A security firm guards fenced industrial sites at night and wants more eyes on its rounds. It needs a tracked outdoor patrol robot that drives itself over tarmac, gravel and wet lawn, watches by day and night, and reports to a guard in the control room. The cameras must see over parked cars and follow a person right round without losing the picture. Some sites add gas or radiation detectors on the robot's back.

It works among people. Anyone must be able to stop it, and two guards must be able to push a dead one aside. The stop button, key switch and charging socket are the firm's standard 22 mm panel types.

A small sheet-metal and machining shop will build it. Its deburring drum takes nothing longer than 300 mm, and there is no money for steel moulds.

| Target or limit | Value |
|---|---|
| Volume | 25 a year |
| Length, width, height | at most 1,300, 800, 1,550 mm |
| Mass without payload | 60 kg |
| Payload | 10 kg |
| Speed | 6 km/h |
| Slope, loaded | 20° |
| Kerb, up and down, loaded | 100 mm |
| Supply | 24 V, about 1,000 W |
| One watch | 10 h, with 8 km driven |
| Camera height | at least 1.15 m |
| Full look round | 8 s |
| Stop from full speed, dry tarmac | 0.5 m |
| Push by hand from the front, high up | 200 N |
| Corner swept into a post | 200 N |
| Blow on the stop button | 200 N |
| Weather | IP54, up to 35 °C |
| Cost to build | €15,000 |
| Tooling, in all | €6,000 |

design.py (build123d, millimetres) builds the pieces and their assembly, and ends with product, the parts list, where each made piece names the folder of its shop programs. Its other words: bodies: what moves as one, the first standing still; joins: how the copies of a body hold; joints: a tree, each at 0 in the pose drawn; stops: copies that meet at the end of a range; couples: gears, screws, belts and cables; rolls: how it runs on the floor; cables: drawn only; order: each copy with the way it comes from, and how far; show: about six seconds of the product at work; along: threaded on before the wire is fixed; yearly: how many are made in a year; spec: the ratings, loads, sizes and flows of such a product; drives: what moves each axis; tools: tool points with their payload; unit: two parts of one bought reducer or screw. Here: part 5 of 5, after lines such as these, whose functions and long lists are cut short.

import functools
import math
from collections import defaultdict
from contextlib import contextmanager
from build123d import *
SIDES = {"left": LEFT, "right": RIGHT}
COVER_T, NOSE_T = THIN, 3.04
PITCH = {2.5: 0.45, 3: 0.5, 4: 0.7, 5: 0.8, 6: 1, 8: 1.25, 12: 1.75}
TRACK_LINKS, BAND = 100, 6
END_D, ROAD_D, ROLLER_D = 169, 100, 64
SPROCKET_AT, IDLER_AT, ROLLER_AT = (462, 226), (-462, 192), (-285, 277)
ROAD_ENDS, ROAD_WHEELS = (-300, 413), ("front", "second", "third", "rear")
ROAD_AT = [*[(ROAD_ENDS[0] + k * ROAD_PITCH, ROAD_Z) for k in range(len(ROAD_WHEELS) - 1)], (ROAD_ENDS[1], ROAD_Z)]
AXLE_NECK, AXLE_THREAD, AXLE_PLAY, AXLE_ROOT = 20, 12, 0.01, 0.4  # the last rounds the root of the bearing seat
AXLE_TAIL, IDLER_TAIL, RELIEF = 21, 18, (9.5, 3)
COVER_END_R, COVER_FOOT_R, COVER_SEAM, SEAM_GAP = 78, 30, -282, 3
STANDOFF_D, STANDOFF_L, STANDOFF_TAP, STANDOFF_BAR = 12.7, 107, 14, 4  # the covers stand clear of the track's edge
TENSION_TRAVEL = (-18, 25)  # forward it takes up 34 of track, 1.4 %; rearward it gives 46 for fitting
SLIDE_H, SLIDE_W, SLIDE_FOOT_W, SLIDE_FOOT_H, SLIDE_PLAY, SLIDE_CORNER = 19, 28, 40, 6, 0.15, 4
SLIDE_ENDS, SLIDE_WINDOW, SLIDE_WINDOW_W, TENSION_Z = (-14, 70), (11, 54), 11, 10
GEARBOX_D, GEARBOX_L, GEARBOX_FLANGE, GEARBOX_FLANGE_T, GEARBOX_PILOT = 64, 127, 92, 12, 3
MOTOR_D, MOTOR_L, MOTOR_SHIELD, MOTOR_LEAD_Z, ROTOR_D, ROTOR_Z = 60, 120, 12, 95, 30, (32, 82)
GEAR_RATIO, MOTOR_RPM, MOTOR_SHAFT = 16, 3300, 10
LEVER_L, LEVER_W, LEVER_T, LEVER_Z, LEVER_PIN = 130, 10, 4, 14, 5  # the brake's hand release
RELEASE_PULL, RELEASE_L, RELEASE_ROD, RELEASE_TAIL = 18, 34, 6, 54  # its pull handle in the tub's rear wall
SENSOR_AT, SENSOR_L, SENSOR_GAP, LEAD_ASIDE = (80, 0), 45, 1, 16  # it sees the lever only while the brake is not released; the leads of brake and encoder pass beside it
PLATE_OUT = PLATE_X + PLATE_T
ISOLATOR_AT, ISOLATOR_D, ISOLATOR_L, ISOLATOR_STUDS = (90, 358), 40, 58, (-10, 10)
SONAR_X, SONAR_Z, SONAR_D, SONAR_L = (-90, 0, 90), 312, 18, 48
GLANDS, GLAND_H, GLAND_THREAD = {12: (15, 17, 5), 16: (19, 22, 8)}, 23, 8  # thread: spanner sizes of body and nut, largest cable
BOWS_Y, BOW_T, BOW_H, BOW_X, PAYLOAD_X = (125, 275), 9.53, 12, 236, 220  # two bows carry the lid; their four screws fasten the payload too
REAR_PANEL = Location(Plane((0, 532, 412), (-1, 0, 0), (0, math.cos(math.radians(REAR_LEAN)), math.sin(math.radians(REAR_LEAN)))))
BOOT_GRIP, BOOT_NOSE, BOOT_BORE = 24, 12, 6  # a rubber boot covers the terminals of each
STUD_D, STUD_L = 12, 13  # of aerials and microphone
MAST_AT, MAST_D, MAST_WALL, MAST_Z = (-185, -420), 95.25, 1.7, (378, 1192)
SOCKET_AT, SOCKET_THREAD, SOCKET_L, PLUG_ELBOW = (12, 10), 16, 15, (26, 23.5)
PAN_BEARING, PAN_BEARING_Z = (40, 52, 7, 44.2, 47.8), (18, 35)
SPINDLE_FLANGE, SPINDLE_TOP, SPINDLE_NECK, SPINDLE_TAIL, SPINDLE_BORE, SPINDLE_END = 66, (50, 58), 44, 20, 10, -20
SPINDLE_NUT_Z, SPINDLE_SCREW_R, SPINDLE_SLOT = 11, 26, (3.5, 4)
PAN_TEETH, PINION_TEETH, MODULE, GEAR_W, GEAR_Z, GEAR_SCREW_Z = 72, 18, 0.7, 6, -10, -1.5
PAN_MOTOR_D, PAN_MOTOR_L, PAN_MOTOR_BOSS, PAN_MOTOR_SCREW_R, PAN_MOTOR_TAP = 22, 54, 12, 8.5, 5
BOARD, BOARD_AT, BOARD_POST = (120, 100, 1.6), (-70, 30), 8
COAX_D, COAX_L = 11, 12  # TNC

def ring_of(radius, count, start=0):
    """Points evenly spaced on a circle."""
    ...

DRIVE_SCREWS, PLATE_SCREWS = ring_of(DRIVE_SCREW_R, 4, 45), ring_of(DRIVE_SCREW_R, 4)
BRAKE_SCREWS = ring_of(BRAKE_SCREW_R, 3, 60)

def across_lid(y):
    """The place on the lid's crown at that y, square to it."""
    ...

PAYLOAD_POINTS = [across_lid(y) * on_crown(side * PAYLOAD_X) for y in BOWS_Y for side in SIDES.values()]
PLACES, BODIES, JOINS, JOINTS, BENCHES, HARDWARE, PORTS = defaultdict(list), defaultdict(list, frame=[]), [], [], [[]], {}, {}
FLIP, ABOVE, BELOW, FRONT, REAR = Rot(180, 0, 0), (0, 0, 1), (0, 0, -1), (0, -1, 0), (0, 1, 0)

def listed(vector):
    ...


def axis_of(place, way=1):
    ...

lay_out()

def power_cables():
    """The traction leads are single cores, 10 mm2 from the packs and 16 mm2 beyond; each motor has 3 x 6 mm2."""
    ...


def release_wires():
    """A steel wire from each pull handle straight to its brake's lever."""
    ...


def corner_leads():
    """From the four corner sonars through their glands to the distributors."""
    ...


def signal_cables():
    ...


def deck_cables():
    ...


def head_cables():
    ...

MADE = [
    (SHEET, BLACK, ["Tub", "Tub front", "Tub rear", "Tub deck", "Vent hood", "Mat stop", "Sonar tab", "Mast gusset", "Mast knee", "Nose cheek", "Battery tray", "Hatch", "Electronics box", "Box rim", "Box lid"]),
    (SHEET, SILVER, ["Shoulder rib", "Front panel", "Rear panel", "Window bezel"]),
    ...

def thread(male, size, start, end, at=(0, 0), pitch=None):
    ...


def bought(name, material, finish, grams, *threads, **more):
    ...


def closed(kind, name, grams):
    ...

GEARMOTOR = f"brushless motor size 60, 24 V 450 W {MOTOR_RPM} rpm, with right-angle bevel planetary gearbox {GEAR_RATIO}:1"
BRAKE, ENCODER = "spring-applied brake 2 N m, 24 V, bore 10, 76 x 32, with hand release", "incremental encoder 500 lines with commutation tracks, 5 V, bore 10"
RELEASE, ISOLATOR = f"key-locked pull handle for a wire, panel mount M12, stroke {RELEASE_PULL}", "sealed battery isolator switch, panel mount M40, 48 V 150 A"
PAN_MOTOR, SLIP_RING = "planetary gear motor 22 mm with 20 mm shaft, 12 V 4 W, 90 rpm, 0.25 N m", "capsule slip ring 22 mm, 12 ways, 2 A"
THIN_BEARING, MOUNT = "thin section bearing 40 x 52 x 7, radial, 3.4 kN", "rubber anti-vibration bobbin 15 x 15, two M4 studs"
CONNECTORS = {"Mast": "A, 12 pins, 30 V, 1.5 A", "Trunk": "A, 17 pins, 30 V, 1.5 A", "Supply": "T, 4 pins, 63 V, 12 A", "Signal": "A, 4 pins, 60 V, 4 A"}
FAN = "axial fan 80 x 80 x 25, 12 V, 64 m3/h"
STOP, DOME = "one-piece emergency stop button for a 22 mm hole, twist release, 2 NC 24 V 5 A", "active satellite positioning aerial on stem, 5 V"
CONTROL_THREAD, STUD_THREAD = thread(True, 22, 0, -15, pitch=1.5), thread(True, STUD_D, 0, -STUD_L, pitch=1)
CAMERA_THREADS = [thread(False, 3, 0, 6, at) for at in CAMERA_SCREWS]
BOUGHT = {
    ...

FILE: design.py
    "Gearbox": bought(GEARMOTOR, "aluminium", "dark grey paint", 1285, *[thread(False, 6, 0, -GEARBOX_FLANGE_T, at) for at in DRIVE_SCREWS]),
    "Gearbox output": bought(GEARMOTOR, "steel", "bright steel", 420),
    "Drive motor": bought(GEARMOTOR, "steel", "black paint", 1450, *[thread(False, 4, MOTOR_L, MOTOR_L - MOTOR_SHIELD, at) for at in BRAKE_SCREWS]),
    "Motor rotor": bought(GEARMOTOR, "steel", "bright steel", 400),
    "Brake body": bought(BRAKE, "mild steel S235", "zinc steel", 471),
    "Brake plate": bought(BRAKE, "mild steel S235", "grey steel", 126),
    "Brake disc": bought(BRAKE, "aluminium", "black paint", 53),
    "Brake lever": bought(BRAKE, "mild steel S235", "zinc steel", 58),
    "Release sleeve": bought(RELEASE, "brass", "nickel", 22, STUD_THREAD),
    "Release handle": bought(RELEASE, "stainless steel", "black plastic", 40),
    "Release sensor": bought("inductive proximity sensor M12, flush, 2 mm, PNP, normally open, 24 V 200 mA", "brass", "nickel", 25, thread(True, STUD_D, 0, SENSOR_L - 7, pitch=1)),
    "Isolator": bought(ISOLATOR, "PA6", "black plastic", 130, thread(True, ISOLATOR_D, 0, -14, pitch=1.5)),
    "Isolator knob": bought(ISOLATOR, "PA6", "black plastic", 13),
    "Isolator nut": bought("panel nut M40 x 1.5", "PA6", "black plastic", 4.6, thread(False, ISOLATOR_D, 0, 7, pitch=1.5)),
    "Encoder": bought(ENCODER, "PA6-GF30", "black plastic", 45),
    "Code wheel": bought(ENCODER, "PC", "clear", 2),
    "Battery pack": bought("lithium-ion battery pack 25.2 V 20 Ah 60 A with protection and thermistor", "ABS", "#24408e plastic", 3300),
    **closed("Motor controller", "two-channel brushless motor controller 24 V, 2 x 60 A, CAN, encoder inputs, safe torque off, fused precharge terminal", 450),
    **closed("Contactor", "dc contactor 125 A with feedback contact, wide-range 24 V coil", 300),
    **closed("Fuse block", "fuse block with 150 A bars and 60 A, 60 A, 100 A, 10 A and 10 A fuses", 290),
    **closed("Distributor", "sensor and actuator junction box on the CAN bus, 8 ports, 24 V 4 A", 110),
    **closed("Computer", "fanless computer with inertial sensor and CAN, 12 V 15 W", 420),
    **closed("Converter", "isolated dc converter 24 V to 12 V, 60 W, with remote on/off and feed-through terminals", 170),
    **closed("Media unit", "video encoder with audio amplifier 12 V 6 W", 90),
    **closed("Modem", "mobile data and wireless LAN modem with positioning receiver 5 V 3 W", 130),
    "Sonar": bought("ultrasonic sensor M18, 24 V 30 mA, 2 m", "PBT-GF30", "black plastic", 25, thread(True, SONAR_D, 0, 14 - SONAR_L, pitch=1)),
    "Sonar nut": bought("panel nut M18 x 1", "PA6", "black plastic", 1.2, thread(False, SONAR_D, 0, 4, pitch=1)),
    "Loudspeaker": bought("weatherproof loudspeaker with grille, 78 x 78 x 34, 8 ohm, 10 W", "ABS", "black plastic", 178),
    "Fan": bought(FAN, "PBT-GF30", "black plastic", 43.5),
    "Fan rotor": bought(FAN, "PBT-GF30", "dark grey plastic", 30),
    "Microphone": bought("weatherproof electret microphone, panel mount M12", "ABS", "black plastic", 12, STUD_THREAD),
    "Rod aerial": bought("rod aerial for mobile data and wireless LAN, panel mount M12", "PA6", "black plastic", 30, STUD_THREAD),
    "Dome stem": bought(DOME, "PA6", "black plastic", 25, STUD_THREAD),
    "Dome": bought(DOME, "ASA", "white plastic", 35),
    "Stud nut": bought("panel nut M12 x 1", "brass", "nickel", 4.6, thread(False, STUD_D, 0, 4, pitch=1)),
    "Stop button": bought(STOP, "PA6", "black plastic", 42, CONTROL_THREAD),
    "Stop button head": bought(STOP, "PA6", "red plastic", 14),
    "Key switch": bought("one-piece key switch for a 22 mm hole, 1 NO 24 V 5 A", "zinc", "chrome", 55, CONTROL_THREAD),
    "Charge socket": bought("sealed charging socket 22 mm with cap, 3 pins, 30 V 10 A", "PA6", "black plastic", 28, CONTROL_THREAD),
    "Terminal boot": bought(f"rubber terminal boot for a 22 mm control, for a {BOOT_BORE} mm cable", "rubber EPDM", "black rubber", 4.5),
    "Control nut": bought("panel nut M22 x 1.5", "PA6", "grey plastic", 2, thread(False, 22, 0, 6, pitch=1.5)),
    **{f"Gland M{size}": bought(f"cable gland M{size} x 1.5, nylon, IP68", "PA6", "black plastic", size / 2.5, thread(True, size, 0, -GLAND_THREAD, pitch=1.5)) for size in GLANDS},
    **{f"Gland nut M{size}": bought(f"gland locknut M{size} x 1.5, nylon", "PA6", "black plastic", 1, thread(False, size, 0, 5, pitch=1.5)) for size in GLANDS},
    "Mount rubber": bought(MOUNT, "rubber", "black rubber", 2.4),
    "Mount plate": bought(MOUNT, "zinc steel", "zinc steel", 3, thread(True, 4, 0, 10)),
    "Board standoff": bought("brass standoff 8 long, tapped M3 through", "brass", "brass", 1.4, thread(False, 3, 0, BOARD_POST)),
    **{f"{name} socket": bought(f"circular connector M12 {kind}, panel, front mount", "brass", "nickel", 22, thread(True, SOCKET_THREAD, 0, -SOCKET_L, pitch=1.5), thread(False, 12, -5, 4, pitch=1))
       for name, kind in CONNECTORS.items()},
    **{f"{name} plug": bought(f"circular plug M12 {kind}, straight, moulded on", "PA6", "black plastic", 16, thread(True, 12, -4, 4, pitch=1)) for name, kind in zip(("Head", "Trunk", "Supply", "Signal"), CONNECTORS.values())},
    "Coax socket": bought("coaxial connector TNC, sealed bulkhead socket", "brass", "nickel", 20, STUD_THREAD, thread(True, COAX_D, 5, COAX_L, pitch=0.9)),
    "Coax plug": bought("coaxial connector TNC, straight plug with boot", "brass", "nickel", 16, thread(False, COAX_D, 5, COAX_L, pitch=0.9)),
    "Mast plug": bought("circular plug M12 A, 12 pins, angled, 30 V, 1.5 A", "PA6", "black plastic", 18, thread(True, 12, -4, 4, pitch=1)),
    "Socket cap": bought("sealing screw cap for an M12 panel socket", "PA6", "black plastic", 3, thread(True, 12, -4, 4, pitch=1)),
    "Pan motor": bought(PAN_MOTOR, "steel", "zinc steel", 80, *[thread(False, 2.5, 0, -PAN_MOTOR_TAP, at) for at in ring_of(PAN_MOTOR_SCREW_R, 4, 45)]),
    "Pan motor shaft": bought(PAN_MOTOR, "steel C45", "bright steel", 3),
    "Pan pinion": bought(f"spur gear module {MODULE}, {PINION_TEETH} teeth, steel, D bore 4", "steel C45", "bright steel", 6),
    "Pan gear": bought(f"spur gear module {MODULE}, {PAN_TEETH} teeth, brass, hub with bore 20 and set screw hole", "brass", "brass", 130,
                       {"male": False, "d": 4, "pitch": PITCH[4], "from": [0, SPINDLE_TAIL / 2, GEAR_SCREW_Z - GEAR_Z], "to": [0, 16, GEAR_SCREW_Z - GEAR_Z]}),
    "Slip ring": bought(SLIP_RING, "PC", "black plastic", 22),
    "Slip ring rotor": bought(SLIP_RING, "PC", "black plastic", 4),
    "Angle ring": bought("magnetic ring for absolute encoder, 41 x 20 x 7", "ferrite", "dark grey plastic", 26),
    "Angle reader": bought("absolute magnetic encoder reading head, 5 V, 14 bit", "PBT-GF30", "black plastic", 7),
    "Ring nut": bought("slotted ring nut M40 x 1", "stainless steel", "stainless steel", 32, thread(False, PAN_BEARING[0], 0, PAN_BEARING_Z[0] - SPINDLE_NUT_Z, pitch=1)),
    "V-ring": bought("V-ring seal 45A, nbr", "rubber", "black rubber", 5),
    "Grommet": bought("push-in rubber grommet for a 12 mm hole, bore 8", "rubber", "black rubber", 0.7, flexible=True),
    "Thermal camera": bought("thermal camera core 320 x 240 with lens, 12 V 2 W", "aluminium", "black paint", 150, *CAMERA_THREADS),
    "Video camera": bought("day and night video camera with lens, 12 V 2 W", "aluminium", "black paint", 90, *CAMERA_THREADS),
    "Thermal window": bought("coated germanium window 46 x 3", "germanium", "#23202b chrome", 26),
    "Video window": bought("glass window 36 x 3", "glass", "clear", 8),
}
PLANNED_THREADS = {"Idler axle": [thread(True, AXLE_THREAD, 0, -IDLER_TAIL)],
                   "Slide block": [thread(False, AXLE_THREAD, 0, SLIDE_H), {"male": False, "d": 8, "pitch": PITCH[8], "from": [SLIDE_ENDS[1], 0, TENSION_Z], "to": [SLIDE_WINDOW[1], 0, TENSION_Z]}]}


def driven(distance):
    """The robot and all its wheels, after that distance forward."""
    wheels = {"drive": END_D, "roller": ROLLER_D} | {f"{which} wheel": ROAD_D for which in ROAD_WHEELS}
    return {"roll": distance} | {f"{name} {wheel_}": round(360 * distance / (math.pi * (diameter + BAND))) for name in SIDES for wheel_, diameter in wheels.items()}


PAYLOAD_AT = listed(across_lid(sum(BOWS_Y) / 2).position)

product = {
    "name": "Tracked outdoor patrol robot",
    "yearly": 25,
    "pieces": {
        **{name: {"folder": name.lower().replace(" ", "_"), "material": material, "finish": finish} | ({"threads": PLANNED_THREADS[name]} if name in PLANNED_THREADS else {})
           for material, finish, names in MADE for name in names},
        **BOUGHT,
        **{name: {"bought": standard} | ({"finish": "stainless steel"} if "screw" in name else {}) for name, standard in HARDWARE.items()},
    },
    "bodies": dict(BODIES),
    "joins": JOINS,
    "joints": JOINTS,
    "stops": [{"joint": f"{name} {slide}", "at": travel, "between": [f"{moving}-{k}", f"{fixed}-{k}"]} for k, name in enumerate(SIDES, 1)
              for slide, ends, moving, fixed in (("tensioner", TENSION_TRAVEL, "Slide block", "Slide guide"), ("release", (0, RELEASE_PULL), "Release handle", "Release sleeve")) for travel in ends],
    "couples": [
        *[couple for k, name in enumerate(SIDES, 1) for couple in (
            {"follows": f"{name} motor", "drive": f"{name} drive", "ratio": GEAR_RATIO, "between": [f"Motor rotor-{k}", f"Gearbox output-{k}"], "unit": True},
            {"follows": f"{name} idler", "drive": f"{name} drive", "between": [f"Idler-{k}", f"Sprocket-{k}"], "belt": f"Track-{k}"},
            {"follows": f"{name} tensioner", "drive": f"{name} tension screw", "ratio": -PITCH[8] / 360, "between": [f"Slide block-{k}", f"Tension screw-{k}"]},
            {"follows": f"{name} brake lever", "drive": f"{name} release", "ratio": math.degrees(1 / LEVER_L), "cable": True})],
        {"follows": "pan motor", "drive": "head pan", "ratio": -PAN_TEETH / PINION_TEETH, "between": ["Pan pinion-1", "Pan gear-1"]},
    ],
    "drives": [
        *[{"joint": f"{name} drive", "by": [f"Drive motor-{k}", f"Motor rotor-{k}"], "rated": 19, "peak": 40, "speed": 6 * MOTOR_RPM // GEAR_RATIO, "brake": True} for k, name in enumerate(SIDES, 1)],
        {"joint": "head pan", "by": ["Pan motor-1", "Pan motor shaft-1"], "rated": 0.95, "peak": 2, "speed": 60, "brake": False},
    ],
    "tools": [{"on": "Lid-1", "at": PAYLOAD_AT, "payload_kg": 10}],
    "rolls": {"along": list(FRONT), "wheels": []},
    # Rails; the battery's 25 V is 29.4 when full, and everything on it takes 32 or more
    #   25 V, 2 x 60 A: each pack -> 10 mm2 -> its own fuse -> isolator -> the fuse block's bar, which feeds all below
    #   25 V, 100 A: fuse -> 16 mm2 -> contactor -> motor controller -> two motors, 22 A rated and 45 A peak each
    #   25 V, 10 A: fuse -> supply plug -> converter, ahead of the contactor; a second 10 A fuse takes the charging socket
    #   25 V, 4 A: converter's feed-through -> the board's fuse -> second supply plug -> key switch -> the board's plane -> distributors, sonars, the controller's logic, two step-down modules, the converter's on/off input
    #   12 V, 5 A: converter -> fan and computer, which feeds the modem, and the modem the positioning aerial; with the key off, only the converter's standby draws
    #   12 V, 1 A and 5 V, 1 A: those modules -> cameras and media unit; microcontroller and angle reader
    #   25 V, 0.4 A: the board's plane -> a 0.75 A resettable fuse, which still holds about 0.5 A in the warm box -> the detector's socket in the rear panel, with a serial pair of its own
    #   25 V, 1.8 A: the board's plane -> stop button's first contact -> the relay's two poles -> contactor coil, both brakes, precharge resistor, and the pan drive's own 12 V, 1 A module
    #   25 V, 20 mA: the board's plane -> trunk cable -> middle distributor -> left and right release sensor in series -> the relay's coil -> the watchdog's switch
    # Drivers and inputs
    #   track motors and their encoders: motor controller, one cable each; it hangs on the board's CAN bus through the middle distributor
    #   stop button: its first contact cuts all three drives; its second opens the motor controller's safe torque off input; the board reads both
    #   brakes and contactor coil: two low-side switches on the board, through the trunk cable and the middle distributor; the brakes' switch chops the battery down to 24 V
    #   stop button and relay break the coils' freewheel loops, with a 40 V suppressor across the coils, so the brakes close in their 0.025 s; the watchdog's time is 0.05 s
    #   release sensors: each is on only while its brake's lever is home, so the robot cannot drive with a brake locked off or a lead broken; the board reads them
    #   the contactor closes only once the precharge has filled the controller's capacitors, and the middle distributor reads its feedback contact
    #   ten sonars: the front and rear distributors, on the CAN bus; loudspeaker: the media unit's amplifier, through the trunk cable
    #   fan: runs from the converter while the key is on
    #   pan motor: the board's H-bridge; angle reader: its serial input; cameras: slip ring, then through the board to the media unit; all in the head cable
    "cables": power_cables() + signal_cables() + corner_leads() + deck_cables() + head_cables() + release_wires(),
    "order": BENCHES[0],
    "show": [
        {"move": driven(550) | {"head pan": -45}, "seconds": 1.5},
        {"move": {"head pan": 135}, "seconds": 3},
        {"move": driven(1100) | {"head pan": 45}, "seconds": 1.5},
    ],
    "spec": {
        "size": [700, 1120, 1400], "volts": 24, "watts": 1000,
        "grams": 60000, "ip": 54,
        "loads": [{"on": "Lid-1", "newtons": 100, "way": list(BELOW), "at": PAYLOAD_AT},  # payload
                  {"on": "Mast-1", "newtons": 200, "way": list(REAR), "at": [MAST_AT[0], MAST_AT[1] - MAST_D / 2, MAST_Z[1] - 60]},  # a push by hand
                  {"on": f"Road wheel-{len(ROAD_AT)}", "newtons": 4000, "way": list(ABOVE)},  # the laden tail drops off a kerb of 100
                  {"on": "Lid bow-2", "newtons": 200, "way": list(ABOVE), "at": listed(PAYLOAD_POINTS[2].position)},  # the payload rebounds in a brake stop
                  *[{"on": cover, "newtons": 200, "way": [-1, 0, 0], "at": listed((PLATE_OUT + STANDOFF_L + COVER_T, y + way * (COVER_END_R - 10), z))}  # a corner sweeps into a post
                    for cover, (y, z), way in (("Nose cover-1", IDLER_AT, -1), ("Side cover-1", SPROCKET_AT, 1))],
                  {"on": "Stop button head-1", "newtons": 200, "way": listed(axis_of(REAR_PANEL, -1))}],
    },
}
